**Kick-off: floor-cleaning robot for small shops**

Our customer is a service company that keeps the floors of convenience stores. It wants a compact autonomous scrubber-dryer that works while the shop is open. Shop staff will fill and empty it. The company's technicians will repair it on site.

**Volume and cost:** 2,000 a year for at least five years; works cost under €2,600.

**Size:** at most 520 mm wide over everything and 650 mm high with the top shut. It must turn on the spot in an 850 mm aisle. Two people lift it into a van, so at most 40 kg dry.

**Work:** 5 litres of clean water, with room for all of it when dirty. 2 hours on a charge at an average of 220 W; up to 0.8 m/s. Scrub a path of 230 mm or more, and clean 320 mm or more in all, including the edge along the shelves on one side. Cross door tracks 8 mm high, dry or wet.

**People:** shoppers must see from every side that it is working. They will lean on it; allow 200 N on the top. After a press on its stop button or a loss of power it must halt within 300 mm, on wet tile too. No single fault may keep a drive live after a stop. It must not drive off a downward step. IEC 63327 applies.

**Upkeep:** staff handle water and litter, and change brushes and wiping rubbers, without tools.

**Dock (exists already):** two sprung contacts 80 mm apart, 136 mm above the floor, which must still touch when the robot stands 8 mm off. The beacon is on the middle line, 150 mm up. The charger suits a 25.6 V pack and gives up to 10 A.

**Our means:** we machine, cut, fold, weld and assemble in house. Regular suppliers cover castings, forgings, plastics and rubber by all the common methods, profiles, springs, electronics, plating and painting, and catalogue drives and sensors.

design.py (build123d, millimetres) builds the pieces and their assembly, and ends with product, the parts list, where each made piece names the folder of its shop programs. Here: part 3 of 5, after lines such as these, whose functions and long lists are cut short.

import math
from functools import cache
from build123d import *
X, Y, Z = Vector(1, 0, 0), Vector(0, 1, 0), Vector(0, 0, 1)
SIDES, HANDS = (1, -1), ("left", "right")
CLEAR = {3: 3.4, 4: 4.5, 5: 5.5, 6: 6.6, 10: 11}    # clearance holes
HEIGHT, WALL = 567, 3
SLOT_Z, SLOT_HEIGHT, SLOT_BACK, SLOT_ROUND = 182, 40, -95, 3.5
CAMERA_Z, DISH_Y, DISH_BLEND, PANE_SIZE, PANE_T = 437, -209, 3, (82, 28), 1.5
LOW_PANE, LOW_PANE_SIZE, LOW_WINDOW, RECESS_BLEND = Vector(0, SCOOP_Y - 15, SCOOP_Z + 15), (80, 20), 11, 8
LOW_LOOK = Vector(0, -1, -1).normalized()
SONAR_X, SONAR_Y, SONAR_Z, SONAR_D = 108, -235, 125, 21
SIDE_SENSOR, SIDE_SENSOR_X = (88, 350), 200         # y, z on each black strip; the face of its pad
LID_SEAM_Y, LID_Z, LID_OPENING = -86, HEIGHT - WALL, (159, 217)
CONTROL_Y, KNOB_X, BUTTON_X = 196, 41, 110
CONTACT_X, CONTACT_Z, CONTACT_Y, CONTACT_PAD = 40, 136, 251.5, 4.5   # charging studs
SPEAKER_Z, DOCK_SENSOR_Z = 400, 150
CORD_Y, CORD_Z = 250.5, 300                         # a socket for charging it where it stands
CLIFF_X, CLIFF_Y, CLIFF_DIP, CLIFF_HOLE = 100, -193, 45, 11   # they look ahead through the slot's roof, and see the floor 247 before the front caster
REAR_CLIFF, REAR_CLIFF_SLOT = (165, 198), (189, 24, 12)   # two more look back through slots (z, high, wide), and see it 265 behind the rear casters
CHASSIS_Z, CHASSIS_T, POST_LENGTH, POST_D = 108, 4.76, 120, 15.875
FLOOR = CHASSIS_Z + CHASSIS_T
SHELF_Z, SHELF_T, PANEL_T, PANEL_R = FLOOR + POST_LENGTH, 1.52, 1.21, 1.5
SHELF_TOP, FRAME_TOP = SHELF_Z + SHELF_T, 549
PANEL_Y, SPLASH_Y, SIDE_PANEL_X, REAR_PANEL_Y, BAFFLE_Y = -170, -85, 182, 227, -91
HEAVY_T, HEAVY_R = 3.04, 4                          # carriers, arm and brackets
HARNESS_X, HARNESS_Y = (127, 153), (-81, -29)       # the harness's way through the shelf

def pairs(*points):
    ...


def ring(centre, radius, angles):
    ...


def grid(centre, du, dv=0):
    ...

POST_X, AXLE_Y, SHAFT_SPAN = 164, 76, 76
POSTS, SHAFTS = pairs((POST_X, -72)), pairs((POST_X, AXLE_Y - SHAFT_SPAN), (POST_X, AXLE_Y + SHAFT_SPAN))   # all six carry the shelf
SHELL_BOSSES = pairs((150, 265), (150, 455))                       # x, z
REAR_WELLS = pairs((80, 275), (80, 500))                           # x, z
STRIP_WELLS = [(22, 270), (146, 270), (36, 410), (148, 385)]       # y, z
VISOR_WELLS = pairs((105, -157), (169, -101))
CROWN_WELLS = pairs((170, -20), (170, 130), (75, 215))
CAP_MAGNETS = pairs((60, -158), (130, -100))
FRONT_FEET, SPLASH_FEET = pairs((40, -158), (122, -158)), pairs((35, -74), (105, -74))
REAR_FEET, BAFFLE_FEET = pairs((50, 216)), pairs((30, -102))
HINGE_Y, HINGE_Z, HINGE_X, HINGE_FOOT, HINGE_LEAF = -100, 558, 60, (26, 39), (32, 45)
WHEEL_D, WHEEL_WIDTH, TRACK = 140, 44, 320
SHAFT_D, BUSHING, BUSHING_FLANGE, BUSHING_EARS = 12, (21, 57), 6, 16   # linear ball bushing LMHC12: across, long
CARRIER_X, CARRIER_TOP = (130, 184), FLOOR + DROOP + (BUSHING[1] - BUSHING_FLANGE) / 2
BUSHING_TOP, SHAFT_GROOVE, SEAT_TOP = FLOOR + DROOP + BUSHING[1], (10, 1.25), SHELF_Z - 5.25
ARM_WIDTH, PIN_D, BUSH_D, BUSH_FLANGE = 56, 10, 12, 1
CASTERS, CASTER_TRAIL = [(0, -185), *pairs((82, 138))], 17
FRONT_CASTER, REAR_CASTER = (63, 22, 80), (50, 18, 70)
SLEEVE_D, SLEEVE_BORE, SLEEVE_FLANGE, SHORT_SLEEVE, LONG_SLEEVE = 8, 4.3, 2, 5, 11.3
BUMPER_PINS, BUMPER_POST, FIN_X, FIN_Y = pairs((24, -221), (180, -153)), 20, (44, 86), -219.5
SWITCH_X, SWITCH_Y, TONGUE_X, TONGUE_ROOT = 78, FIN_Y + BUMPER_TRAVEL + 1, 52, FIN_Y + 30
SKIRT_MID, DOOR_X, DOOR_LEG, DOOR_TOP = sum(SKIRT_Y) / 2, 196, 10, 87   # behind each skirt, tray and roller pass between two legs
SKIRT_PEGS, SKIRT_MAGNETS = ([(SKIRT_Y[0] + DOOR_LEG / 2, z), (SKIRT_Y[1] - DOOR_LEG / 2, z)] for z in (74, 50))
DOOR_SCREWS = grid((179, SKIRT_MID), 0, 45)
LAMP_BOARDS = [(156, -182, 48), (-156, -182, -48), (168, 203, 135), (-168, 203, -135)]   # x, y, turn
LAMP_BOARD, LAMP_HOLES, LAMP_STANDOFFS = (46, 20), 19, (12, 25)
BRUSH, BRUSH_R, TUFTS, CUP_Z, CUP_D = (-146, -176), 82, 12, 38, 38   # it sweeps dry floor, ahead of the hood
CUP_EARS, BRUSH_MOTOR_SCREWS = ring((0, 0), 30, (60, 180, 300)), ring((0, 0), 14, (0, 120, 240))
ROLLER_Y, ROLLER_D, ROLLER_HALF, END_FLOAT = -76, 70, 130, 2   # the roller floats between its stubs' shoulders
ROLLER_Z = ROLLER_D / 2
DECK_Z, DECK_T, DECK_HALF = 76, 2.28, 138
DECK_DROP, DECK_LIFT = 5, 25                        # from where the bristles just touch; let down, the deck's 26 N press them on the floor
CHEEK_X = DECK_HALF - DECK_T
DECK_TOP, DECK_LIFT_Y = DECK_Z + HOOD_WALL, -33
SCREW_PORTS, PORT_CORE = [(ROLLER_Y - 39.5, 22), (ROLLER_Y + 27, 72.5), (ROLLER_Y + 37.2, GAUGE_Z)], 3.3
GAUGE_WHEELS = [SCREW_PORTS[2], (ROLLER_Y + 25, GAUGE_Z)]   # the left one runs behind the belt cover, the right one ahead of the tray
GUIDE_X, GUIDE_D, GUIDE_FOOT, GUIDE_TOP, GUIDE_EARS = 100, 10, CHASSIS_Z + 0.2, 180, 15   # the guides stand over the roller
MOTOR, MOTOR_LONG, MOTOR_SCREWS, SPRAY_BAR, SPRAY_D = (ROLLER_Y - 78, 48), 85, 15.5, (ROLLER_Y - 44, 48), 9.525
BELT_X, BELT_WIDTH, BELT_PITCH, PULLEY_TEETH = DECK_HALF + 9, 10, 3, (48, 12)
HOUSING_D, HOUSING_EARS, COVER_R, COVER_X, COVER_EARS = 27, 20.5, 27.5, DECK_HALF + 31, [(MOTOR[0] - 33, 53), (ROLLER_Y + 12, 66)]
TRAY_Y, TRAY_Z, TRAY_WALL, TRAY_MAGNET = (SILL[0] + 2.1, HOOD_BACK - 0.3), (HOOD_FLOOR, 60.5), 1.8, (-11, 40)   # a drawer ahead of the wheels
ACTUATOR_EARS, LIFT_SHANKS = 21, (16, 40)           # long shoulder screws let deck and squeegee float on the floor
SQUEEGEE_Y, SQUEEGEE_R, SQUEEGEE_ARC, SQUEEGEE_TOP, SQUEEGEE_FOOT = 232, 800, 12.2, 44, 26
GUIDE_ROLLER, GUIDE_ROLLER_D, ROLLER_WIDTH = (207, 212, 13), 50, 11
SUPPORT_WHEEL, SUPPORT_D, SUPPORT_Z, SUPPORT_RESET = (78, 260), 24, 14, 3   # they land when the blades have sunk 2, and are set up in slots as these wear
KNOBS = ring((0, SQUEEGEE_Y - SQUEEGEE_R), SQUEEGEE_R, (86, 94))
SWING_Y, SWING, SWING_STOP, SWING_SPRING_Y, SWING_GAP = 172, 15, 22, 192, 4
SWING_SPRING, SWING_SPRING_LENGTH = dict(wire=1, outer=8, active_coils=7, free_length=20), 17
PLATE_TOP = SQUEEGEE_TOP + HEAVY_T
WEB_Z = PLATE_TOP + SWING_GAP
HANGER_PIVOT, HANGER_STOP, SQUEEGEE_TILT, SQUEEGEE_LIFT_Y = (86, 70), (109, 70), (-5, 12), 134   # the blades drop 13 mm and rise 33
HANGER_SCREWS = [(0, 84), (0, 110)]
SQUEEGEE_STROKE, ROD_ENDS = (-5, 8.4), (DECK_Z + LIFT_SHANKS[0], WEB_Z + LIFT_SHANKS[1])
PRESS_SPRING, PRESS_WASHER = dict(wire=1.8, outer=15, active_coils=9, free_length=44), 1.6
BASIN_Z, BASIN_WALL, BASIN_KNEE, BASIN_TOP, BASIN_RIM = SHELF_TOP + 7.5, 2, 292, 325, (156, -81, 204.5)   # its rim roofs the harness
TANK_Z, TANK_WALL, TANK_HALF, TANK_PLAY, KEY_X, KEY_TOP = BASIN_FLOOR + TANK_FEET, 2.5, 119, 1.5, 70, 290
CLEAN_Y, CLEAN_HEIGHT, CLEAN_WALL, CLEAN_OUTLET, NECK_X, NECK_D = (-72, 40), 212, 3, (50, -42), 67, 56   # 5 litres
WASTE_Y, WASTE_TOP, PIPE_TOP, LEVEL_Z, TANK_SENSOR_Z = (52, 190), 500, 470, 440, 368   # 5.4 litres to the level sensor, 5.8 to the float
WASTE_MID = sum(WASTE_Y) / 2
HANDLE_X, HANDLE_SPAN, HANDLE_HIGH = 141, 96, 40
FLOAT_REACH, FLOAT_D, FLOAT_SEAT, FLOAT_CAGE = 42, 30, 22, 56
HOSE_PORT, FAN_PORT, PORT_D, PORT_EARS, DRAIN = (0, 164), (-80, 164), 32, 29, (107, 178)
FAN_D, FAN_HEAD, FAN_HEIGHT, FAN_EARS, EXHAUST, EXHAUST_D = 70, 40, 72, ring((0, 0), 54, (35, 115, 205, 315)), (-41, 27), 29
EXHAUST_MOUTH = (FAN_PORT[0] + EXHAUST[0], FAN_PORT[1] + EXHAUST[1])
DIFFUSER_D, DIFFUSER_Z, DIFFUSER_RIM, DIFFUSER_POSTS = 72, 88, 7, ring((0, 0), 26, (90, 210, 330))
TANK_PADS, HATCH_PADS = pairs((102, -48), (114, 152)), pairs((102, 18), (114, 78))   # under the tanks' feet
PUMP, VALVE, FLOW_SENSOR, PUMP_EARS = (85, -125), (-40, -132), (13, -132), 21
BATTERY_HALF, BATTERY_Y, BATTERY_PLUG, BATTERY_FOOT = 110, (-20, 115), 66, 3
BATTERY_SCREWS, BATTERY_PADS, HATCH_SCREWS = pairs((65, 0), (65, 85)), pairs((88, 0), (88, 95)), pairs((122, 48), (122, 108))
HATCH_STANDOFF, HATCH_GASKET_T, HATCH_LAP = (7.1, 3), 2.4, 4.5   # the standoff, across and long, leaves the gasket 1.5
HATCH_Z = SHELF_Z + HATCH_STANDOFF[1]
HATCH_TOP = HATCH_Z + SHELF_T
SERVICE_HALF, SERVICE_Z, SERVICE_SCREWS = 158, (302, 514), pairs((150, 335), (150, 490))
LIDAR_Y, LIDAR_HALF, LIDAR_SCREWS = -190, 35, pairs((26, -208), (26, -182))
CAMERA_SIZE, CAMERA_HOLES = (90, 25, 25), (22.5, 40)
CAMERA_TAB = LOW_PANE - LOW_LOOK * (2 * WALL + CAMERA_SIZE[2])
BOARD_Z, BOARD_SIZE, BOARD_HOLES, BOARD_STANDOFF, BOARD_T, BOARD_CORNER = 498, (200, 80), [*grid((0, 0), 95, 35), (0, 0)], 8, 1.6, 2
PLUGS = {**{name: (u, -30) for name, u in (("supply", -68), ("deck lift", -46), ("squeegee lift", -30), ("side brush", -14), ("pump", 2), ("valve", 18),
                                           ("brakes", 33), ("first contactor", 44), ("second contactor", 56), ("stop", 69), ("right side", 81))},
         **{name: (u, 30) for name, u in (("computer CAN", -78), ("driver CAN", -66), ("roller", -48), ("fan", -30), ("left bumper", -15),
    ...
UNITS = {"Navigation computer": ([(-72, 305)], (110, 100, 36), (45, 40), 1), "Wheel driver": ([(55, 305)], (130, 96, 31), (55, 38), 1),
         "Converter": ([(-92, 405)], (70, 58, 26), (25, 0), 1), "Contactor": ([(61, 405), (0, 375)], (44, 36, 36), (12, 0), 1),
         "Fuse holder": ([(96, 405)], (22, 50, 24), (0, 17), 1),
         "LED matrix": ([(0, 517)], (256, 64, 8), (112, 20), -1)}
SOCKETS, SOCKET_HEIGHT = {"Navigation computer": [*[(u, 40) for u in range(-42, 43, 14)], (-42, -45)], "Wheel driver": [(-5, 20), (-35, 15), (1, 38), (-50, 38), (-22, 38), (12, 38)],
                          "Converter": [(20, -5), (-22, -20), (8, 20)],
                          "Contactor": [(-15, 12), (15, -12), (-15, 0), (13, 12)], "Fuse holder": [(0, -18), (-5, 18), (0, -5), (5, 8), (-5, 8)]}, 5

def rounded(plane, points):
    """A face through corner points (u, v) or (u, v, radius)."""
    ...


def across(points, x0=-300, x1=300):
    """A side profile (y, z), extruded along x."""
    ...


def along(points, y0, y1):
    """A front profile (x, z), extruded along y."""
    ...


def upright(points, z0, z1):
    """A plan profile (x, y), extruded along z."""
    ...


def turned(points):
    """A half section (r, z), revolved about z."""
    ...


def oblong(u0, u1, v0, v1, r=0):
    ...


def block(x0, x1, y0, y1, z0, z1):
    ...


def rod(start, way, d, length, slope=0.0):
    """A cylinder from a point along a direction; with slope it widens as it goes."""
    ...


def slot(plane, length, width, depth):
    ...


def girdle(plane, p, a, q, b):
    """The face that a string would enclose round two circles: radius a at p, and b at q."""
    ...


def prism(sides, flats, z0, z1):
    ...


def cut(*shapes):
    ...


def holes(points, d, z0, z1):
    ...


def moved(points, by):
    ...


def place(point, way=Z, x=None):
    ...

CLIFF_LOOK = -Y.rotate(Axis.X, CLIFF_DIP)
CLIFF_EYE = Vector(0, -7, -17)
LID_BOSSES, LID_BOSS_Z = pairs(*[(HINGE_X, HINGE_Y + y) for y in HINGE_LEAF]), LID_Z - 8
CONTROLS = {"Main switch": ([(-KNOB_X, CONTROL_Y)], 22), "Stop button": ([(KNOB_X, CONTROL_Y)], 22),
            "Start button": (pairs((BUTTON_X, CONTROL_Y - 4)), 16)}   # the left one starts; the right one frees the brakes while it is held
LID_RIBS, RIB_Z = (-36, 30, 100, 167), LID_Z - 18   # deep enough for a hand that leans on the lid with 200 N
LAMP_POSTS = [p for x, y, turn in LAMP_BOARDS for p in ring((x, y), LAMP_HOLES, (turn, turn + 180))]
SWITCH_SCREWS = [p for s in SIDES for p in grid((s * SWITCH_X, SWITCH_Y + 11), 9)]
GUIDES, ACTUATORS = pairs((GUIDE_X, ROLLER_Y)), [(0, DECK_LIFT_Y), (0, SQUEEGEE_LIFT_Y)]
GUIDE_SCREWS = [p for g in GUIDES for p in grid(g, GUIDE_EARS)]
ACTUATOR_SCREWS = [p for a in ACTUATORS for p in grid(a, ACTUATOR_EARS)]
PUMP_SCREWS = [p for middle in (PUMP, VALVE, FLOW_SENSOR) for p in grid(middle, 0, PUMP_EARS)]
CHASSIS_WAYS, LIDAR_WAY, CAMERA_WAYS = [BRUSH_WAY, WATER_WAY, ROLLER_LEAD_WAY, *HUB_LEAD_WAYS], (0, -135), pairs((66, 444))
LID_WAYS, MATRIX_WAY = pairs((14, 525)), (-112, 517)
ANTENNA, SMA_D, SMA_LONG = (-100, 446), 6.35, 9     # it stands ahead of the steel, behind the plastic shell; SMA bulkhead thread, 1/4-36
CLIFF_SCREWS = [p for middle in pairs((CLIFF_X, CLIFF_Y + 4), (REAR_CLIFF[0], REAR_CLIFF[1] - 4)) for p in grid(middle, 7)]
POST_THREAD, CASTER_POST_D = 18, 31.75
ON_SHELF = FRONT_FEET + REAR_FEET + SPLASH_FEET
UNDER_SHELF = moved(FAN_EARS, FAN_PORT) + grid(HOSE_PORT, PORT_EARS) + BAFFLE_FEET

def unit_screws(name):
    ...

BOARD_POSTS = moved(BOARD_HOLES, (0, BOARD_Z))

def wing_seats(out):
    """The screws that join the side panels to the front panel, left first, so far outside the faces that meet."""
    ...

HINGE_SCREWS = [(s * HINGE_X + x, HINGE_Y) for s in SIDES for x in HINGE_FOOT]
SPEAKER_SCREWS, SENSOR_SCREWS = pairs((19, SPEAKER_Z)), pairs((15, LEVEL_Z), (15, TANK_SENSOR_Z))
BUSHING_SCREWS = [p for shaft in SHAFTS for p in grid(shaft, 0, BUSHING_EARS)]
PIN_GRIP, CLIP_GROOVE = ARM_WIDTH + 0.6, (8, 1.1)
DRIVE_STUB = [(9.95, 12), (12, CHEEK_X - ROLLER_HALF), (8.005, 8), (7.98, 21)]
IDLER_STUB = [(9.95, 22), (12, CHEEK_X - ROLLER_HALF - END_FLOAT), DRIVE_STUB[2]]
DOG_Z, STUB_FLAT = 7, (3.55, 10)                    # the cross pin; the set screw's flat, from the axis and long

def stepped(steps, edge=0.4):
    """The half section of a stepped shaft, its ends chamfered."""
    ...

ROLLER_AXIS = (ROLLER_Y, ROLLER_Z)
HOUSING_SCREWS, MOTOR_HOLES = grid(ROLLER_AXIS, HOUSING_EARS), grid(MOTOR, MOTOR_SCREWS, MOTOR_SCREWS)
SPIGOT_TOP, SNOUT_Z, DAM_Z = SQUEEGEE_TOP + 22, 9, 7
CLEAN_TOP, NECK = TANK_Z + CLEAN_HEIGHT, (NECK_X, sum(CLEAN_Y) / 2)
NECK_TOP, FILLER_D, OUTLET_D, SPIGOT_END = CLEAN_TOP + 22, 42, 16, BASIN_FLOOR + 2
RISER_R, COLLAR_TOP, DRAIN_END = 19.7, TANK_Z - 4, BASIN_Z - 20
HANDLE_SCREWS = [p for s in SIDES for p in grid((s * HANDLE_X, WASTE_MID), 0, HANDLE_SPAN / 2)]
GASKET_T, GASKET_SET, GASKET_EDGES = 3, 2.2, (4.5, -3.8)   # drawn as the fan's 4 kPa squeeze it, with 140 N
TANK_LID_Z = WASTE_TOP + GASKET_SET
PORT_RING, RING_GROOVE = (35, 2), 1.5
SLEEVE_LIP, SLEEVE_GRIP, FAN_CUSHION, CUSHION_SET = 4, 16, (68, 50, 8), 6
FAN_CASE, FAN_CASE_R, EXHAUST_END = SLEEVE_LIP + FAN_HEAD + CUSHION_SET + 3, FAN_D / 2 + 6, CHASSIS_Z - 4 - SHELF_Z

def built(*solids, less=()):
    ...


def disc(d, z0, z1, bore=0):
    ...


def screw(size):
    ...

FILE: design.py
def edge_guard():
    x, y = (HARNESS_X[1] - HARNESS_X[0]) / 2, (HARNESS_Y[1] - HARNESS_Y[0]) / 2
    band = lambda out, z0, z1: upright(oblong(-x - out, x + out, -y - out, y + out, 6 + out), z0, z1)
    return built(band(1.5, -1.5, 0), band(0, 0, SHELF_T), band(1.5, SHELF_T, SHELF_T + 1.5), less=[band(-2, -2, 4)])


def flanged_bush():
    return built(disc(18, 0, BUSH_FLANGE, PIN_D + 0.04), disc(BUSH_D + 0.03, -HEAVY_T, 0, PIN_D + 0.04))


def wheel_shaft():
    """A spanner holds it by its flats."""
    groove = SEAT_TOP - FLOOR
    steps = [(SHAFT_D, groove), SHAFT_GROOVE, (SHAFT_D, POST_LENGTH - groove - SHAFT_GROOVE[1])]
    return built(turned(stepped(steps, 0.8)), less=[disc(6, 0, POST_THREAD), disc(6, POST_LENGTH - POST_THREAD, POST_LENGTH),
                                                    *[block(s * 5, s * 7, -7, 7, 85, 95) for s in SIDES]])


def ball_bushing():
    """z = 0 is the underside of its middle flange."""
    (d, long), t = BUSHING, BUSHING_FLANGE
    return built(turned(stepped([(d, long)], 0.5)).moved(Location((0, 0, (t - long) / 2))), disc(42, 0, t) & block(-13.5, 13.5, -21, 21, 0, t),
                 less=[disc(SHAFT_D + 0.04, -long, long), *holes(grid((0, 0), 0, BUSHING_EARS), CLEAR[4], 0, t)])


HUB_GAP = TRACK / 2 - WHEEL_WIDTH / 2 - CARRIER_X[0] - HEAVY_T   # hub motors: z = 0 on the carrier's cheek
BRAKE_Z = (HUB_GAP + WHEEL_WIDTH - 3.8, HUB_GAP + WHEEL_WIDTH + 10)


def hub_stator():
    flatted = disc(12, -16, 0) & block(-5, 5, -7, 7, -16, 0)
    return built(flatted, disc(20, 0, BRAKE_Z[1]), disc(98, HUB_GAP + 10, HUB_GAP + 34), less=[disc(6.5, -16, 0)])


def hub_brake():
    """Its springs close it whenever its coil has no current."""
    return built(disc(62, *BRAKE_Z, 20))


def hub_rotor():
    a, b = HUB_GAP, HUB_GAP + WHEEL_WIDTH
    near, far = BRAKE_Z[0] - 0.1, BRAKE_Z[1] + 0.1
    return built(turned([(10.05, a), (56, a, 1), (56, b, 1), (50, b), (46, b - 2), (35, b - 2), (35, far + 3, 2), (0, far + 3), (0, far), (32, far),
                         (32, near), (10.05, near), (10.05, b - 9.9), (18, b - 9.9), (18, b - 6),
                         (49.6, b - 6), (49.6, a + 5), (18, a + 5), (18, a + 9.9), (10.05, a + 9.9)]))


def tyre():
    a, b, r = HUB_GAP + 1, HUB_GAP + WHEEL_WIDTH - 1, WHEEL_D / 2
    grooves = [p for z in (a + 12, a + 21, a + 30) for p in ((r, z - 1), (r - 2, z - 1), (r - 2, z + 1), (r, z + 1))]
    return built(turned([(56, a), (r, a, 5), *grooves, (r, b, 5), (56, b)]))


def caster_axle(size):
    return Vector(0, CASTER_TRAIL, size[0] / 2 - size[2])


def caster_stem():
    return built(disc(10, 0, 14), prism(6, 19, -4, 0), disc(38, -9, -4), disc(10, -13.1, -9), disc(16, -15, -13.1))


def caster_fork(size):
    (_, y, z), w = caster_axle(size), size[1] / 2
    leg = [(-14, -12), (16, -12), (y + 9, z - 7, 6), (y - 6, z - 7, 6)]
    return built(disc(2 * w + 22, -13, -9.05, 10.1), *[across(leg, s * (w + 0.5), s * (w + 3)) for s in SIDES], rod((-w - 4.5, y, z), X, 6, 2 * w + 9))


def caster_wheel(size):
    r, w = size[0] / 2, size[1] / 2
    side = [(3.05, w + 0.3), (8, w + 0.3), (9, w - 4), (r - 7, w - 4), (r - 6, w), (r, w, 3)]
    return built(turned([(p[0], -p[1], *p[2:]) for p in side] + side[::-1]))


def actuator_case():
    return built(slot(Plane.XY, 2 * ACTUATOR_EARS + 12, 22, 3), turned([(0, 3), (11, 3), (11, 52), (11.8, 54), (11.8, 104, 2), (0, 104)]),
                 less=[disc(10.1, 0, 72), *holes(grid((0, 0), ACTUATOR_EARS), CLEAR[4], 0, 3)])


def actuator_rod():
    return built(disc(10, 0, 67), less=[disc(6, 0, 13)])


def shoulder_screw(length):
    return built(turned(stepped([(13, 5.5), (7.98, length), (4.4, 2), (6, 9)])).moved(Location((0, 0, -5.5))), less=[prism(6, 4, -5.5, -2.2)])


def brush_motor():
    return built(disc(36, 0, 26), disc(34, 26, 60), disc(12, -2, 0), less=[disc(6.06, -2, 14), *holes(BRUSH_MOTOR_SCREWS, 3, 0, 6)])


def brush_motor_shaft():
    return built(disc(6, -22, 13.9), less=[block(2.5, 4, -4, 4, -22, -7)])


def side_brush():
    """Hub and tufts; z = 0 is the floor. Pulled down by 8, it is off its shaft and passes under the bumper."""
    tuft = along([(20, 15), (BRUSH_R, 0), (BRUSH_R, 3), (20, 19)], -3.5, 3.5)
    return built(turned([(0, 15), (27, 15), (27, 23), (10, 27), (0, 27)]), *[tuft.rotate(Axis.Z, 20 + 360 * k / TUFTS) for k in range(TUFTS)],
                 less=[disc(6.05, 19, 27) - block(2.53, 4, -4, 4, 19, 27), disc(10.2, 15, 19)])


def roller_brush():
    """Six twisted rows of bristles on a core; the drive stub's pin lies in the slot at +z."""
    a, b = -ROLLER_HALF, ROLLER_HALF
    rows = [p for k in range(6) for r, turn in ((17, -12), (ROLLER_D / 2, -7), (ROLLER_D / 2, 7), (17, 12)) for p in ring((0, 0), r, [60 * k + turn])]
    bristles = Solid.extrude_linear_with_rotation(rounded(Plane.XY.offset(a + 2), rows), (0, 0, 0), (0, 0, b - a - 4), 60)
    return built(disc(38, a, b), bristles, less=[disc(10, b - 22, b), disc(10, a, a + 22), block(-11, 11, -1.55, 1.55, b - 8, b)])


def roller_motor():
    end, back = oblong(-21, 21, -21, 21, 5), -MOTOR_LONG
    return built(upright(end, -12, 0), disc(42, back + 12, -12), upright(end, back, back + 12), disc(22, 0, 2),
                 less=[disc(5.06, back + 10, 2), disc(25, back + 16, -14), *holes(grid((0, 0), MOTOR_SCREWS, MOTOR_SCREWS), 3, -6, 0)])


MOTOR_FLAT = 2


def roller_motor_rotor():
    return built(disc(5, 10.1 - MOTOR_LONG, 23), disc(24, 16.1 - MOTOR_LONG, -14.1), less=[block(MOTOR_FLAT, 3, -3, 3, 4, 23)])


PULLEY_D = [teeth * BELT_PITCH / math.pi - 0.76 for teeth in PULLEY_TEETH]   # over the tips


def pulley(k, bore, hub):
    """Flanged, with its teeth from z = 0 and a set screw in its hub (across, from, to)."""
    r, step = PULLEY_D[k] / 2, 360 / PULLEY_TEETH[k]
    teeth = [p for i in range(PULLEY_TEETH[k]) for depth, a in ((0, -0.2), (0, 0.2), (1.1, 0.35), (1.1, 0.65))
             for p in ring((0, 0), r - depth, [(i + a) * step])]
    return built(upright(teeth, 0, BELT_WIDTH), disc(2 * r + 4, -1, 0), disc(2 * r + 4, BELT_WIDTH, BELT_WIDTH + 1), disc(*hub),
                 less=[disc(bore, -10, 20), rod((0, 0, (hub[1] + hub[2]) / 2), X, 3, 15)])


def toothed_belt():
    near, far = (girdle(Plane.YZ.offset(BELT_X + 0.5), ROLLER_AXIS, PULLEY_D[0] / 2 + grow, MOTOR, PULLEY_D[1] / 2 + grow) for grow in (0, 1.3))
    return built(Solid.extrude(far, X * (BELT_WIDTH - 1)), less=[Solid.extrude(near, X * (BELT_WIDTH - 1))])


SWITCH_DEEP, PLUNGER = 22, 18


def bumper_switch():
    return built(block(-13, 13, 0, SWITCH_DEEP, 0, 12), less=[rod((0, 0, 6), Y, 4.1, PLUNGER - 0.8), *holes(grid((0, SWITCH_DEEP / 2), 9), 3.2, 0, 12)])


def cliff_sensor():
    """Hangs from z = 0; its socket is at the back."""
    return built(across([(-12, 0), (12, 0), (12, -22), (-2, -22), (-12, -12)], -12, 12), block(-4.5, 4.5, 12, 17, -15, -9),
                 less=[*holes(grid((0, 4), 7), 3, -6, 0), rod(CLIFF_EYE + CLIFF_LOOK, -CLIFF_LOOK, 8, 2)])


def tank_sensor():
    return built(upright(oblong(-22, 22, -12, 12, 3), 0, 20), block(-27, -22, -4, 4, 6, 14), less=holes(grid((0, 0), SENSOR_SCREWS[0][0]), 3, 0, 6))


def eared(body):
    return built(body, slot(Plane.XY.rotated((0, 0, 90)), 2 * PUMP_EARS + 12, 16, 3), less=holes(grid((0, 0), 0, PUMP_EARS), CLEAR[4], 0, 3))


def pump():
    return eared(block(-30, 4, -15, 15, 0, 31) + rod((4, 0, 16), X, 28, 36) + [rod((-30, y, 22), -X, 5, 8) for y in (-7, 7)])


def valve():
    return eared(block(-12, 12, -13, 13, 0, 28) + disc(20, 28, 38) + rod((-20, 0, 22), X, 5, 40))


def flow_sensor():
    return eared(block(-12, 12, -9, 9, 0, 28) + rod((-20, 0, 22), X, 5, 40))


def battery():
    """z = 0 is the chassis; four tapped holes in its top take the hatch, and a handle is sunk between them."""
    (y0, y1), half, top = BATTERY_Y, BATTERY_HALF, HATCH_Z - FLOOR
    middle = (y0 + y1) / 2
    return built(upright(oblong(-half, half, y0, y1, 8), BATTERY_FOOT, top), block(BATTERY_PLUG - 15, BATTERY_PLUG + 15, y1, y1 + 10, 70, 95),
                 less=[*holes(BATTERY_SCREWS, 5, top - 10, top),
                       upright(oblong(-50, 50, middle - 30, middle + 30, 8), top - 30, top) - block(-50, 50, middle - 8, middle + 8, top - 7, top)])


LIDAR_HOLES = moved(LIDAR_SCREWS, (0, -LIDAR_Y))

def lidar():
    """Hangs upside down from z = 0."""
    half, low = LIDAR_HALF, SLOT_Z - 15 - SHELF_Z
    return built(upright(oblong(-half, half, -half, half, 8), low + 27, 0), turned([(0, low), (28.5, low, 3), (31, low + 27), (0, low + 27)]),
                 less=holes(LIDAR_HOLES, 3, -6, 0))


CAMERA_SCREWS = pairs(*[(x, 0) for x in CAMERA_HOLES])


def depth_camera():
    long, high, deep = CAMERA_SIZE
    return built(upright(oblong(-long / 2, long / 2, -high / 2, high / 2, 4), 0, deep),
                 less=[*holes(CAMERA_SCREWS, 3, 0, 6), *holes([(-25, 0), (-8, 0), (8, 0), (25, 0)], 9, deep - 1, deep)])


def unit_holes(name):
    return grid((0, 0), *UNITS[name][2])


def panel_unit(name, fins=0):
    wide, high, deep = UNITS[name][1]
    grooves = [block(x - 2, x + 2, 10 - high / 2, high / 2 - 22, deep - 5, deep) for x in range(-4 * fins, 4 * fins + 1, 8)] if fins else []
    sockets = [block(-u - 4.5, 4.5 - u, v - 4, v + 4, deep, deep + SOCKET_HEIGHT) for u, v in SOCKETS.get(name, ())]
    return built(upright(oblong(-wide / 2, wide / 2, -high / 2, high / 2, 2), 0, deep), *sockets, less=[*holes(unit_holes(name), 3, 0, 6), *grooves])


def antenna():
    return built(turned([(0, -SMA_LONG), (SMA_D / 2, -SMA_LONG), (SMA_D / 2, 0), (5, 0), (4, 28, 2), (0, 28)]))


def speaker():
    return built(upright(oblong(-25, 25, -20, 20, 4), 0, 14),
                 less=[*holes(grid((0, 0), SPEAKER_SCREWS[0][0]), 3, 0, 6), rod((0, 0, 14), -Z, 34, 5, -2)])


def fan():
    """The working air leaves by the slit round its head; the motor has a cooling fan of its own."""
    return built(turned([(15, 0), (FAN_D / 2, 0, 2), (FAN_D / 2, -FAN_HEAD), (25, -FAN_HEAD), (25, -FAN_HEIGHT), (0, -FAN_HEIGHT), (0, -10), (15, -10)]),
                 less=[disc(FAN_D, -32, -22, FAN_D - 8)])


def panel_switch(d, bezel, depth):
    """A threaded barrel for a d mm hole, its bezel (r, z) above z = 0 and its contacts below."""
    return built(turned([(0, -depth), (d / 2 - 1, -depth), (d / 2 - 1, -12), (d / 2, -12), (d / 2, 0), *bezel]))


def hinge_base():
    return built(upright(oblong(9, 45, -8, 8, 3), FRAME_TOP - HINGE_Z, FRAME_TOP - HINGE_Z + 2), block(9, 19, -4, 4, FRAME_TOP - HINGE_Z + 2, 0),
                 rod((5.1, 0, 0), X, 8, 14.9), rod((-7, 0, 0), X, 4, 13), rod((-7, 0, 0), X, 7, 1.9),
                 less=holes([(x, 0) for x in HINGE_FOOT], CLEAR[4], -10, 0))


def hinge_arm():
    """A goose neck: it lifts the lid's edge clear of the top cap."""
    leaf = LID_BOSS_Z - HINGE_Z
    neck = Solid.revolve(rounded(Plane.XY, oblong(-5, 5, 19.5, 22)).rotate(Axis.X, -108), 101, Axis.X)
    return built(neck, block(-5, 5, 20, HINGE_LEAF[1] + 6, leaf - 2, leaf), block(-5, 5, 0, 21, 0, 2.5).rotate(Axis.X, -108),
                 rod((-5, 0, 0), X, 8, 10),
                 less=[rod((-5, 0, 0), X, 4.06, 10), *holes([(0, y) for y in HINGE_LEAF], 3.9, leaf - 2, leaf)])


def thumb_knob():
    return built(disc(5, -10, 0), disc(11, 0, 6), disc(22, 6, 15), less=holes(ring((0, 0), 12, range(0, 360, 60)), 6, 6, 15))


def spray_fitting(inlet=False):
    """Screws into the spray bar; z = 0 is the face that it bears on."""
    head = prism(6, 13, 0, 14) + rod((0, 0, 10), X, 5, 14) if inlet else prism(6, 13, 0, 4)
    return built(head, disc(6, -6, 0), less=[disc(3, -6, 11.5), rod((0, 0, 10), X, 3, 14)] if inlet else [])


def knurled_screw(d, length, collar, head):
    """DIN 464 with a collar, DIN 653 without."""
    return built(disc(d, -length, 0), *([disc(2 * d, 0, collar)] if collar else []), disc(4 * d, collar, collar + head))


def lead_clip():
    """Grips a rib of the lid, whose edge is z = 0; its tie holds two leads."""
    return built(block(-6, 6, -2.5, 2.5, -8, 7),
                 less=[across([(-0.58, 0), (0.58, 0), (0.69, 7), (-0.69, 7)]), along(oblong(-3.5, 3.5, -5.7, -2.3, 1.5), -3, 3)])


def rubber_foot(high):
    return built(rod((0, 0, 0), -Z, 12, high, -0.95 / high))


def o_ring(size):
    return built(Solid.make_torus(sum(size) / 2, size[1] / 2))


SOCKET_TOP, SOCKET_BARB = COLLAR_TOP - SHELF_TOP, -26
SOCKET_RING, SOCKET_GROOVE = (20, 2.5), SOCKET_TOP - 8   # the basin's collar squeezes the ring by 18%


def tank_socket():
    """Its funnel finds the valve's nose from 5 off."""
    return built(disc(24, 0, SOCKET_TOP), disc(16, -14, 0), disc(5, SOCKET_BARB, -14),
                 less=[turned([(0, SOCKET_TOP - 16), (4.53, SOCKET_TOP - 16), (4.53, SOCKET_TOP - 6), (10, SOCKET_TOP), (0, SOCKET_TOP)]),
                       disc(3, SOCKET_BARB, SOCKET_TOP), disc(26, SOCKET_GROOVE - 1.6, SOCKET_GROOVE + 1.6, SOCKET_RING[0] + 0.5)])


def tank_valve():
    return built(disc(22, -3.5, -1.5), disc(12.4, -1.5, 20), turned([(5, 5), (6.8, 5), (6.2, 8), (5, 8)]),
                 turned([(0, -16), (3.5, -16), (4.5, -14), (4.5, -3.5), (0, -3.5)]), less=[disc(5, -16, 20)])


def tank_grommet():
    return built(turned([(5.9, -1.5), (11, -1.5), (11, 0), (8.2, 0), (8.2, CLEAN_WALL), (8.8, CLEAN_WALL), (7.8, 5), (5.9, 5)]))


def tank_cap():
    return built(disc(NECK_D + 6, -16, 3), less=[disc(NECK_D - 1.2, -16, 0), disc(2, 0, 3)])


FLOAT_RISE = FLOAT_CAGE - FLOAT_D / 2 - math.sqrt(FLOAT_D ** 2 - FLOAT_SEAT ** 2) / 2


def float_cage():
    """A return bend on the fan's standpipe. Its seat looks down, so the rising ball shuts it with the water 17 below the pipes' mouths."""
    inlet, low = (0, -FLOAT_REACH), -FLOAT_CAGE
    bend = lambda inset, z0, z1: Solid.extrude(girdle(Plane.XY.offset(z0), (0, 0), 16.5 - inset, inlet, 19 - inset), Z * (z1 - z0))
    windows = [block(-u, u, -v, v, low + 6, -3).moved(Location(inlet)) for u, v in ((9, 20), (20, 9))]
    return built(bend(0, 0, 26), disc(33, -10, 0), *holes([inlet], 38, low - 2, 0),
                 less=[bend(3, 3, 23), disc(27, -10, 0), *holes([(0, 0), inlet], FLOAT_SEAT, 0, 3), *holes([inlet], FLOAT_D + 1, low, 0), *windows])


def pull_handle():
    with BuildPart() as handle:
        with BuildLine() as path:
            FilletPolyline(*[(0, s * HANDLE_SPAN / 2, z) for s, z in ((-1, 0), (-1, HANDLE_HIGH - 5), (1, HANDLE_HIGH - 5), (1, 0))], radius=14)
        with BuildSketch(Plane((0, -HANDLE_SPAN / 2, 0))):
            Circle(5)
        sweep(path=path.line)
        cut(*holes(grid((0, 0), 0, HANDLE_SPAN / 2), 4, 0, 10))
    return handle.part


def round_sensor():
    """A flanged barrel with a socket at its back."""
    return built(turned([(0, -17), (SONAR_D / 2 - 0.1, -17), (SONAR_D / 2 - 0.1, 0), (12.5, 0), (12.5, 1.5, 1), (0, 1.5)]), block(-5, 5, -3, 3, -22, -17))


def main_switch():
    return panel_switch(22, [(17.5, 0), (17.5, 16, 2), (0, 16)], 38)


def stop_button():
    return panel_switch(22, [(19, 0), (19, 3), (14, 7), (7, 7), (7, 2), (0, 2)], 38)


def stop_mushroom():
    return built(turned([(0, 2), (6.95, 2), (6.95, 7.5), (10, 7.5), (10, 11), (14.5, 12), (14.5, 17, 3), (0, 18)]))


def start_button():
    return panel_switch(16, [(10, 0), (9, 1.5), (7, 1.5), (7, 1), (0, 1)], 26)


def charging_socket():
    """With its cap on."""
    return panel_switch(16, [(10, 0), (10, 5, 1.5), (0, 5)], 20)


def ring_terminal():
    return built(disc(12, 0, 2), block(-3, 3, 0, 22, 0, 2), less=[disc(6.4, 0, 2)])


# ================================================================ where everything sits
def up(points, z, way=Z):
    return [place((x, y, z), way, X) for x, y in points]


def facing_x(points, x, way):
    return [place((x, y, z), way, Y) for y, z in points]


def facing_y(points, y, way):
    return [place((x, y, z), way, -X * way.Y) for x, z in points]


def outward(points, x, inward=False):
    """On both sides, left first, facing away from the middle or toward it."""
    return [p for s in SIDES for p in facing_x(points, s * x, X * s * (-1 if inward else 1))]


def both_sides(y):
    """As drawn on the left, and turned about an upright at y for the right."""
    return [Location(), Location((0, 2 * y, 0), (0, 0, 180))]


def on_panel(name):
    middles, _, _, side = UNITS[name]
    return facing_y(middles, PANEL_Y + PANEL_T * (side > 0), Y * side)


def behind_panel(name):
    side = UNITS[name][3]
    return facing_y(unit_screws(name), PANEL_Y + PANEL_T * (side < 0), -Y * side)


HERE = [Location()]
AXLE, HUB_PARTS = [(AXLE_Y, WHEEL_D / 2)], ("Hub motor stator", "Hub brake", "Hub motor rotor", "Tyre")
PIN_AXES = [HANGER_PIVOT, HANGER_STOP]
CASTER_KINDS = {"Front caster": (FRONT_CASTER, CASTERS[:1]), "Caster": (REAR_CASTER, CASTERS[1:])}
LAMP_LEVELS = [CHASSIS_Z + length for length in LAMP_STANDOFFS for _ in SIDES]
BOARD_Y = PANEL_Y + BOARD_STANDOFF
UNDER_TOP = FRAME_TOP - PANEL_T
STUB_X, IDLER_X = ROLLER_HALF - DRIVE_STUB[0][1], IDLER_STUB[0][1] - ROLLER_HALF - END_FLOAT
BIG_HUB, SMALL_HUB = (20, BELT_WIDTH + 1, BELT_WIDTH + 8), (15, -7, -1)
SLEEVE_TOP = SLEEVE_FLANGE + LONG_SLEEVE
SUPPORTS, SWING_POINTS = [(SUPPORT_WHEEL[1], SUPPORT_Z)], [(0, SWING_Y), (0, SWING_Y - SWING_STOP)]
CUFF_ENDS = [Vector(0, SQUEEGEE_Y, SPIGOT_TOP + 4), Vector(*HOSE_PORT, SHELF_Z - 37)]
ROLLER_POINTS = pairs(GUIDE_ROLLER[:2])
PIN_FOOT = CHASSIS_Z - BUMPER_POST - SLEEVE_TOP
ELBOW_WAY, FLOAT = (Z - Y).normalized(), Vector(FAN_PORT[0], FAN_PORT[1] - FLOAT_REACH, PIPE_TOP - FLOAT_CAGE + FLOAT_D / 2)


def at_gauge_wheels(out, inward=False):
    """Left first, so far outside the deck's plates."""
    return [outward([p], DECK_HALF + out, inward)[k] for k, p in enumerate(GAUGE_WHEELS)]


PLACES = {
    "Camera window": facing_y([(0, CAMERA_Z)], DISH_Y, -Y),
    "Floor window": [place(LOW_PANE, LOW_LOOK, X)],
    "Ultrasonic sensor": facing_y(pairs((SONAR_X, SONAR_Z)), SONAR_Y, -Y),
    "Side sensor": outward([SIDE_SENSOR], SIDE_SENSOR_X),
    "Dock sensor": facing_y([(0, DOCK_SENSOR_Z)], CONTACT_Y, Y),
    "Charging socket": facing_y([(0, CORD_Z)], CORD_Y, Y),
    "Charging stud": facing_y(pairs((CONTACT_X, CONTACT_Z)), CONTACT_Y + 2.5, -Y),
    # The terminal lies between two nuts, so the cover's creep can't loosen it.
    **{name: facing_y(pairs((CONTACT_X, CONTACT_Z)), CONTACT_Y - CONTACT_PAD - stack, -Y)
       for name, stack in (("Stud back nut", 0), ("Ring terminal", 3), ("Stud nut", 5))},
    **{name: up(points, HEIGHT) for name, (points, _) in CONTROLS.items()},
    "Stop mushroom": up(CONTROLS["Stop button"][0], HEIGHT),
    "Large panel nut": up(pairs((KNOB_X, CONTROL_Y)), LID_Z, -Z),
    "Small panel nut": up(CONTROLS["Start button"][0], LID_Z, -Z) + up([CLEAN_OUTLET], SHELF_Z, -Z) + facing_y([(0, CORD_Z)], CORD_Y - WALL, -Y),
    "Lead clip": up([(x, y) for x, _ in LID_WAYS for y in LID_RIBS[::2]], RIB_Z),
    "Cap magnet": up(CAP_MAGNETS, FRAME_TOP),
    "Hinge base": up(pairs((HINGE_X, HINGE_Y)), HINGE_Z),
    "Hinge arm": up(pairs((HINGE_X, HINGE_Y)), HINGE_Z),
    "Chassis grommet": up(CHASSIS_WAYS, CHASSIS_Z),
    "Grommet": up([LIDAR_WAY], SHELF_Z) + facing_y(CAMERA_WAYS, PANEL_Y, Y) + facing_y(LID_WAYS, SPLASH_Y - PANEL_T, Y),
    "Edge guard": up(pairs((sum(HARNESS_X) / 2, sum(HARNESS_Y) / 2)), SHELF_Z),
    "Post": up(POSTS, FLOOR),
    **{f"{kind} {part}": up(points, size[2]) for kind, (size, points) in CASTER_KINDS.items() for part in ("post", "stem", "fork")},
    **{f"{kind} wheel": [p * place(caster_axle(size), X) for p in up(points, size[2])] for kind, (size, points) in CASTER_KINDS.items()},
    "Squeegee hanger": [place((0, 0, CHASSIS_Z), -Z, -X)],
    "Pivot pin": facing_x(PIN_AXES, -PIN_GRIP / 2 - 2.5, X),
    "Pin clip": [place((PIN_GRIP / 2 + 0.05, y, z), X, Z) for y, z in PIN_AXES],
    "Pivot bush": outward([HANGER_PIVOT], ARM_WIDTH / 2 - HEAVY_T, inward=True),
    "Wheel shaft": up(SHAFTS, FLOOR),
    "Wheel carrier": both_sides(AXLE_Y),
    "Ball bushing": up(SHAFTS, CARRIER_TOP),
    "Wheel spring": up(SHAFTS, BUSHING_TOP),
    "Spring seat": up(SHAFTS, SEAT_TOP, -Z),
    "Seat clip": [place((x, y, SEAT_TOP), Z, Y) for x, y in SHAFTS],
    **{name: outward(AXLE, CARRIER_X[0] + HEAVY_T) for name in HUB_PARTS},
    "Axle nut with thread lock": outward(AXLE, CARRIER_X[0], inward=True),
    **dict.fromkeys(["Skirt frame", "Side skirt"], both_sides(SKIRT_MID)),
    "Skirt magnet": outward(SKIRT_MAGNETS, DOOR_X),
    "Bumper spacer": up(BUMPER_PINS, CHASSIS_Z, -Z),
    "Bumper spring": facing_y(pairs((TONGUE_X, CHASSIS_Z + CHASSIS_T / 2)), FIN_Y, Y),
    "Bumper switch": up(pairs((SWITCH_X, SWITCH_Y)), FLOOR),
    "Switch plunger": facing_y(pairs((SWITCH_X, FLOOR + 6)), FIN_Y - 0.13, Y),
    "Short sleeve": up(SWING_POINTS[1:], PLATE_TOP),
    "Cliff sensor": up(pairs((CLIFF_X, CLIFF_Y)), SHELF_Z) + [place((x, y, SHELF_Z), Z, -X) for x, y in pairs(REAR_CLIFF)],
    "Lamp standoff": up(LAMP_POSTS[:4], CHASSIS_Z),
    "Rear lamp standoff": up(LAMP_POSTS[4:], CHASSIS_Z),
    "Lamp board": [Location((x, y, z), (0, 0, turn)) for (x, y, turn), z in zip(LAMP_BOARDS, LAMP_LEVELS)],
    "Side brush cup": up([BRUSH], CHASSIS_Z),
    "Brush gearmotor": up([BRUSH], CUP_Z + 3),
    "Brush shaft": up([BRUSH], CUP_Z + 3),
    "Side brush": up([BRUSH], 0),
    "Guide rod": up(GUIDES, DECK_TOP),
    "Guide clip": [place((x, y, GUIDE_TOP + DECK_DROP), Z, -Y) for x, y in GUIDES],
    "Guide bush": up(GUIDES, FLOOR),
    "Lift actuator": up(ACTUATORS, FLOOR),
    "Lift rod": [Location((*p, z)) for p, z in zip(ACTUATORS, ROD_ENDS)],
    "Deck lift screw": up(ACTUATORS[:1], DECK_Z),
    "Squeegee lift screw": up(ACTUATORS[1:], WEB_Z),
    "Squeegee spring": up(ACTUATORS[1:], WEB_Z + HEAVY_T),
    "Spring washer": up(ACTUATORS[1:], ROD_ENDS[1] - PRESS_WASHER),
    **{name: outward([ROLLER_AXIS], CHEEK_X) for name in ("Bearing housing", "Bearing outer ring", "Bearing inner ring")},
    "Roller brush": facing_x([ROLLER_AXIS], 0, X),
    "Drive stub": facing_x([ROLLER_AXIS], STUB_X, X),
    "Idler stub": facing_x([ROLLER_AXIS], IDLER_X, -X),
    "Dog pin": [place((STUB_X + DOG_Z, ROLLER_Y - 10, ROLLER_Z), Y)],
    "Roller motor": facing_x([MOTOR], CHEEK_X, X),
    "Roller motor rotor": facing_x([MOTOR], CHEEK_X, X),
    "Roller pulley": facing_x([ROLLER_AXIS], BELT_X, X),
    "Motor pulley": facing_x([MOTOR], BELT_X, X),
    "Idler screw": facing_x(SCREW_PORTS[:2], -DECK_HALF, -X),
    "Side brush magnet": up([BRUSH], 16),
    "Spray bar": [Location((0, *SPRAY_BAR))],
    "Spray plug": facing_x([SPRAY_BAR], DECK_HALF, X),
    "Spray elbow": [place((-CHEEK_X, *SPRAY_BAR), -X, ELBOW_WAY)],
    "Tray magnet": facing_x([TRAY_MAGNET], CHEEK_X, -X),
    "Knob insert": up(KNOBS, SQUEEGEE_TOP),
    "Squeegee knob": up(KNOBS, PLATE_TOP),
    "Jam nut": up(SWING_POINTS, SQUEEGEE_TOP, -Z),
    **{name: outward(SUPPORTS, SUPPORT_WHEEL[0] - HEAVY_T - stack, inward=True) for name, stack in (("Support washer", 0), ("Support nut", 0.8))},
    "Hose cuff": [place(CUFF_ENDS[0], -Z), place(CUFF_ENDS[1], Z)],
    "Thrust spacer": [p for points, foot in (([(0, SWING_Y)], PLATE_TOP), (BUMPER_PINS, PIN_FOOT + SLEEVE_FLANGE))
                      for z in (foot, foot + LONG_SLEEVE - SWING_GAP) for p in up(points, z)],
    "Centring spring": facing_x([(SWING_SPRING_Y, PLATE_TOP + SWING_GAP / 2)], -SWING_SPRING_LENGTH / 2, X),
    "Long sleeve": [*up([(0, SWING_Y)], PLATE_TOP + SLEEVE_TOP, -Z), *outward(SUPPORTS, SUPPORT_WHEEL[0] + SLEEVE_TOP, inward=True),
                    *up(ROLLER_POINTS, GUIDE_ROLLER[2] - SLEEVE_FLANGE), *up(BUMPER_PINS, PIN_FOOT), *at_gauge_wheels(SLEEVE_TOP, inward=True)],
    "Support wheel": outward(SUPPORTS, SUPPORT_WHEEL[0] + 0.15) + at_gauge_wheels(0.15),
    "Guide roller": up(ROLLER_POINTS, GUIDE_ROLLER[2]),
    "Pump": up([PUMP], FLOOR),
    "Valve": up([VALVE], FLOOR),
    "Flow sensor": up([FLOW_SENSOR], FLOOR),
    "Battery": up([(0, 0)], FLOOR),
    "Battery pad": up(BATTERY_PADS, FLOOR, -Z),
    "Tank pad": up(TANK_PADS, SHELF_TOP, -Z),
    "Hatch pad": up(HATCH_PADS, HATCH_TOP, -Z),
    "Tank grommet": up([CLEAN_OUTLET], TANK_Z),
    "Tank socket": up([CLEAN_OUTLET], SHELF_TOP),
    "Socket ring": up([CLEAN_OUTLET], SHELF_TOP + SOCKET_GROOVE),
    "Drain pipe": up([DRAIN], BASIN_Z - 3, -Z),
    "Hatch standoff": up(HATCH_SCREWS, SHELF_Z),
    "Hatch gasket": up([(0, 0)], (SHELF_TOP + HATCH_Z - HATCH_GASKET_T) / 2),
    "Exhaust diffuser": up([EXHAUST_MOUTH], DIFFUSER_Z),
    "Tank valve": up([CLEAN_OUTLET], TANK_Z),
    "Tank cap": up([NECK], NECK_TOP),
    "Tank gasket": up([(0, 0)], TANK_LID_Z - GASKET_T),
    "Float cage": up([FAN_PORT], PIPE_TOP),
    "Float ball": [Location(FLOAT)],
    "Tank handle": up(pairs((HANDLE_X, WASTE_MID)), WASTE_TOP),
    "Level sensor": facing_y([(0, LEVEL_Z)], REAR_PANEL_Y - PANEL_T, -Y),
    "Tank sensor": facing_y([(0, TANK_SENSOR_Z)], REAR_PANEL_Y - PANEL_T, -Y),
    "Port seal": up([HOSE_PORT, FAN_PORT], SHELF_TOP),
    "Port ring": up([HOSE_PORT], SHELF_Z - RING_GROOVE / 2),
    "Fan cushion": up([FAN_PORT], SHELF_Z - FAN_CASE + 3),
    "Hose port": up([HOSE_PORT], SHELF_Z),
    "Fan case": up([FAN_PORT], SHELF_Z),
    "Fan sleeve": up([FAN_PORT], SHELF_Z),
    "Suction fan": up([FAN_PORT], SHELF_Z - SLEEVE_LIP),
    "Lidar": up([(0, LIDAR_Y)], SHELF_Z),
    "Depth camera": [*facing_y([(0, CAMERA_Z)], PANEL_Y, -Y), place(CAMERA_TAB, LOW_LOOK, X)],
    **{name: on_panel(name) for name in UNITS},
    "Antenna": facing_y([ANTENNA], PANEL_Y, -Y),
    "Antenna nut": facing_y([ANTENNA], PANEL_Y + PANEL_T, Y),
    "Speaker": facing_y([(0, SPEAKER_Z)], REAR_PANEL_Y, Y),
    "Board standoff": facing_y(BOARD_POSTS, PANEL_Y, Y),
    "Controller board": facing_y([(0, BOARD_Z)], BOARD_Y, Y),
    "Shelf nut": up(ON_SHELF, SHELF_Z, -Z) + up(UNDER_SHELF, SHELF_TOP),
    "Front panel nut": up(VISOR_WELLS[:2], UNDER_TOP, -Z) + [seat * Rotation(180, 0, 0) for seat in wing_seats(-PANEL_T)],
    "Splash wall nut": up(VISOR_WELLS[2:] + HINGE_SCREWS, UNDER_TOP, -Z) + facing_y(SERVICE_SCREWS, SPLASH_Y - PANEL_T, -Y),
    "Deck nut": facing_x(HOUSING_SCREWS + COVER_EARS, CHEEK_X, -X),
    "Idler plate nut": facing_x(HOUSING_SCREWS + GAUGE_WHEELS[1:], -CHEEK_X, X),
    "Left panel nut": up(CROWN_WELLS[0:4:2], UNDER_TOP, -Z) + facing_x(STRIP_WELLS, SIDE_PANEL_X - PANEL_T, -X),
    "Right panel nut": up(CROWN_WELLS[1:4:2], UNDER_TOP, -Z) + facing_x(STRIP_WELLS, PANEL_T - SIDE_PANEL_X, X),
    "Rear panel nut": up(CROWN_WELLS[4:], UNDER_TOP, -Z) + facing_y(REAR_WELLS, REAR_PANEL_Y - PANEL_T, -Y),
}
M3x6, M3x8, M4x6, M4x8, M5x8 = (f"ISO7380 M{size}" for size in ("3x6", "3x8", "4x6", "4x8", "5x8"))
SCREWS = {
    "Caster bolt with thread lock": ("ISO7380 M10x16", up(CASTERS, FLOOR)),
    "Post foot screw": ("ISO7380 M6x16", up(POSTS + SHAFTS, CHASSIS_Z, -Z)),
    "Post head screw": ("ISO7380 M6x16", up(POSTS + SHAFTS, SHELF_TOP + PANEL_T)),
    "Bracket screw with thread lock": (M5x8, up(HANGER_SCREWS + pairs(*DOOR_SCREWS), CHASSIS_Z - HEAVY_T, -Z)),
    "Bushing screw with thread lock": ("ISO7380 M4x10", up(BUSHING_SCREWS, CARRIER_TOP + BUSHING_FLANGE)),
    "Battery screw": (M5x8, up(BATTERY_SCREWS, HATCH_TOP)),
    "Hatch screw": (M4x6, up(HATCH_SCREWS, HATCH_TOP)),
    "Service panel screw": (M4x6, facing_y(SERVICE_SCREWS, SPLASH_Y + PANEL_T, Y)),
    "Guide bush screw": (M4x8, up(GUIDE_SCREWS, FLOOR + 3)),
    "Actuator screw": (M4x8, up(ACTUATOR_SCREWS, FLOOR + 3)),
    "Pump screw": (M4x8, up(PUMP_SCREWS, FLOOR + 3)),
    "Cup screw": (M4x8, up(moved(CUP_EARS, BRUSH), CHASSIS_Z - 3, -Z)),
    "Switch screw": ("ISO7380 M3x16", up(SWITCH_SCREWS, FLOOR + 12)),
    "Lamp screw": (M3x6, [p for k, z in enumerate(LAMP_LEVELS) for p in up(LAMP_POSTS[2 * k:2 * k + 2], z + BOARD_T)]),
    "Bumper screw": ("ISO7380 M4x40", up(BUMPER_PINS, PIN_FOOT, -Z)),
    "Guide rod screw with thread lock": (M5x8, up(GUIDES, DECK_Z, -Z)),
    "Housing screw": ("TAPPING 4.2x13", facing_x(SCREW_PORTS[:2], DECK_HALF, X)),
    "Left gauge screw": ("TAPPING 4.2x25", at_gauge_wheels(SLEEVE_TOP)[:1]),
    "Right gauge screw with thread lock": ("ISO7380 M4x20", at_gauge_wheels(SLEEVE_TOP)[1:]),
    "Diffuser screw": ("TAPPING 4.2x16", up(moved(DIFFUSER_POSTS, EXHAUST_MOUTH), FLOOR)),
    "Bearing screw": (M4x8, outward(HOUSING_SCREWS, DECK_HALF + 3)),
    "Belt cover screw": (M4x8, facing_x(COVER_EARS, DECK_HALF + 3, X)),
    "Roller motor screw with thread lock": (M3x6, facing_x(MOTOR_HOLES, DECK_HALF, X)),
    "Pulley set screw with thread lock": ("ISO4026 M3x5", [place((BELT_X + (hub[1] + hub[2]) / 2, y + r + 5, z), Y) for hub, (y, z),
                                                           r in ((BIG_HUB, ROLLER_AXIS, STUB_FLAT[0]), (SMALL_HUB, MOTOR, MOTOR_FLAT))]),
    "Gearmotor screw": (M3x8, up(moved(BRUSH_MOTOR_SCREWS, BRUSH), CUP_Z, -Z)),
    "Swing stop screw": ("ISO7380 M4x14", up(SWING_POINTS[1:], PLATE_TOP + SLEEVE_FLANGE + SHORT_SLEEVE)),
    "Sleeve screw": ("ISO7380 M4x20", up([(0, SWING_Y)], PLATE_TOP + SLEEVE_TOP)),
    "Support screw": ("ISO7380 M4x25", outward(SUPPORTS, SUPPORT_WHEEL[0] + SLEEVE_TOP)),
    "Guide roller screw": ("TAPPING 4.2x25", up(ROLLER_POINTS, GUIDE_ROLLER[2] - SLEEVE_FLANGE, -Z)),
    "Fan screw": (M4x8, up(UNDER_SHELF[:6], SHELF_Z - 3, -Z)),
    "Baffle screw": (M4x6, up(BAFFLE_FEET, SHELF_Z - PANEL_T, -Z)),
    "Front panel screw": (M4x6, up(FRONT_FEET, SHELF_TOP + PANEL_T)),
    "Bay panel screw": (M4x6, up(REAR_FEET, SHELF_TOP + PANEL_T)),
    "Wing screw": (M4x6, wing_seats(PANEL_T)),
    "Handle screw with thread lock": (M4x8, up(HANDLE_SCREWS, WASTE_TOP - TANK_WALL, -Z)),
    "Cliff sensor screw": (M3x6, up(CLIFF_SCREWS, SHELF_TOP)),
    "Tank sensor screw": (M3x6, facing_y(SENSOR_SCREWS, REAR_PANEL_Y, Y)),
    "Splash wall screw": (M4x6, up(SPLASH_FEET, SHELF_TOP + PANEL_T)),
    "Lidar screw": (M3x6, up(LIDAR_SCREWS, SHELF_TOP)),
    "Camera screw": (M3x6, facing_y(pairs((CAMERA_HOLES[1], CAMERA_Z)), PANEL_Y + PANEL_T,
                                    Y) + [place(CAMERA_TAB + X * s * CAMERA_HOLES[0] - LOW_LOOK * PANEL_T, -LOW_LOOK) for s in SIDES]),
    "Unit screw": (M3x6, [p for name in UNITS for p in behind_panel(name)]),
    "Speaker screw": (M3x6, facing_y(SPEAKER_SCREWS, REAR_PANEL_Y - PANEL_T, -Y)),
    "Board screw": (M3x6, facing_y(BOARD_POSTS, BOARD_Y + BOARD_T, Y)),
    "Shell screw": ("TAPPING 4.2x13", facing_y(SHELL_BOSSES, PANEL_Y + PANEL_T, Y)),
    "Strip screw": (M4x8, outward(STRIP_WELLS, SIDE_PANEL_X + 2.5)),
    "Rear cover screw": (M4x8, facing_y(REAR_WELLS, REAR_PANEL_Y + 2.5, Y)),
    "Crown screw": (M4x8, up(VISOR_WELLS + CROWN_WELLS, FRAME_TOP + 2.5)),
    "Hinge screw": (M4x8, up(HINGE_SCREWS, FRAME_TOP + 2)),
    "Lid screw": ("TAPPING 3.5x9.5", up(LID_BOSSES, LID_BOSS_Z - 2, -Z)),
}
PLACES |= {name: places for name, (_, places) in SCREWS.items()}

CLINCHED = {"Shelf nut": "Tank shelf", "Front panel nut": "Front panel", "Splash wall nut": "Splash wall", "Left panel nut": "Left side panel",
            "Right panel nut": "Right side panel", "Rear panel nut": "Rear panel", "Deck nut": "Drive plate", "Idler plate nut": "Idler plate"}


def copies(name, piece=None):
    return [p * (piece or screw(SCREWS[name][0])) for p in PLACES.get(name, HERE)]


def n(name, *numbers):
    """The names of some copies of a piece, or of all."""
    return [f"{name}-{k}" for k in numbers or range(1, len(PLACES.get(name, HERE)) + 1)]


def each(*names):
    return [copy for name in names for copy in n(name)]


def put(pieces, way=None, travel=60):
    return [{"put": pieces, "from": list(way), "travel": travel} if way else {"put": pieces}]


def fit(name, *numbers, travel=None, sign=1):
    """Steps that bring copies in along their own axes."""
    ways = {}
    for copy in n(name, *numbers):
        axis = PLACES[name][int(copy.rpartition("-")[2]) - 1].z_axis.direction * sign
        ways.setdefault(tuple(round(v, 4) + 0 for v in axis), []).append(copy)
    length = float(SCREWS[name][0].split("x")[1]) + 2 if name in SCREWS else 6
    return [step for way, group in ways.items() for step in put(group, way, travel or length)]


def group(name, steps, way, travel):
    return [{"group": name, "steps": steps}, *put([f"@{name}"], way, travel)]


def hinge(name, on, moves, at, axis, **more):
    return {"name": name, "type": "hinge", "on": on, "moves": moves, "at": list(at), "axis": list(axis), **more}


def slide(name, moves, at, axis, *ends):
    return {"name": name, "type": "slide", "on": "frame", "moves": moves, "at": list(at), "axis": list(axis), "range": list(ends)}


def made(material, finish, **more):
    return {"material": material, "finish": finish, **more}


def bought(what, finish=None, grams=None, **more):
    return {"bought": what, **({"finish": finish} if finish else {}), **({"grams": grams} if grams else {}), **more}


# ================================================================ cables and hoses
def cable(d, points, finish="black rubber"):
    """A run through corner points (x, y, z) or (x, y, z, body), bent at a little over three diameters."""
    spots, bodies = [Vector(p[:3]) for p in points], [p[3] if len(p) > 3 else "frame" for p in points]
    ways = [(b - a).normalized() for a, b in zip(spots, spots[1:])]
    through = [(bodies[0], spots[0], ways[0])]
    for body, p, a, b in zip(bodies[1:], spots[1:], ways, ways[1:]):
        reach = 3.4 * d * math.tan(math.radians(a.get_angle(b)) / 2)
        through += [(body, p - a * reach, a), (body, p + b * reach, b)] if reach > 1 else [(body, p, a)]
    through.append((bodies[-1], spots[-1], ways[-1]))
    return {"d": d, "finish": finish, "through": [[body, [round(v, 2) for v in p], [round(v, 3) for v in way]] for body, p, way in through]}


def plug(name):
    u, v = PLUGS[name]
    return Vector(-u, BOARD_Y + BOARD_T + 6, BOARD_Z + v)


def socket(name, k, copy=0):
    middles, (_, _, deep), _, _ = UNITS[name]
    (x, z), (du, dv) = middles[copy], SOCKETS[name][k]
    return Vector(x + du, PANEL_Y + PANEL_T + deep + SOCKET_HEIGHT, z + dv)


def harness(d, s, k, lead, end, drop=15):
    """A lead from the lower bay, up place k of the harness on side s, and along its own lane to a plug or socket in the dry bay."""
    row, x = int(k // 2), s * (134 + 12 * (k % 2))
    y, z, lane = -74 + 9 * row, 252 + 8 * row, -128 + 4 * k
    start = [(x, y, lead[-1][2])]
    if lead[-1][2] < SLOT_Z - SLOT_HEIGHT / 2:
        start = [p for p in ((x, -112, LOW_LANES[row]), (x, -86 + 8 * row, LOW_LANES[row]), (x, y, 205)) if p[1] > lead[-1][1]]
    finish = [(x, lane, end.Z - drop), (end.X, lane, end.Z - drop), *([(end.X, lane - abs(drop), end.Z)] if drop else []), tuple(end)]
    return cable(d, [*lead, *start, (x, y, z), (x, lane, z), *finish])


def jumper(d, a, b, y):
    return cable(d, [tuple(a), (a.X, y, a.Z), (b.X, y, b.Z), tuple(b)])


def lid_lead(s, x, y, z, shift, lane, end):
    """From a control in the lid. Between the first clip and the splash wall lies a loop of 145, of which the open lid takes 110."""
    u, v, run = s * (LID_WAYS[0][0] + shift), LID_WAYS[0][1] + shift, RIB_Z - 4
    loop = [(u, -51, run, "lid"), (s * 72, -51, v), (s * 72, -72, v), (u, -72, v)]
    return cable(3, [(s * x, y, z, "lid"), (s * x, 150, z, "lid"), (u, 114, run, "lid"), *loop, (u, lane, v),
                     (end.X, lane, v + 16), (end.X, lane - 16, end.Z), tuple(end)])


def sensor_lead(z, x, low, lane, end):
    """From the rear panel, past the tanks and under the splash wall."""
    y = REAR_PANEL_Y - PANEL_T - 10
    return cable(3, [(-27, y, z), (-130, y, z), (x, y - 12, z), (x, y - 12, low), (x, lane + 8, low), (-155, lane, end.Z), (end.X, lane, end.Z), tuple(end)])


def side_lead(s, end):
    """From a sensor in a black strip, past the basin and under the splash wall."""
    (y, z), lane = SIDE_SENSOR, -140
    return cable(3, [(s * (SIDE_SENSOR_X - 22), y, z), (s * 163, y, z), (s * 174, y - 40, 294), (s * 174, -108, 294), (s * 173, -132, 330),
                     (s * 146, lane + 3, 400), (s * 146, lane, end.Z), (end.X, lane, end.Z), tuple(end)])


LOW_LANES, WATER_Z = (153, 147, 141), FLOOR + 22
ELBOW_TIP = Vector(-CHEEK_X - 10, *SPRAY_BAR) + ELBOW_WAY * 14
COMPUTER = [socket("Navigation computer", k) for k in range(8)]
SUPPLY_MINUS, SUPPLY_PLUS = [plug("supply") + Vector(s * 2.5, 4) for s in SIDES]   # the poles of the board's XT30
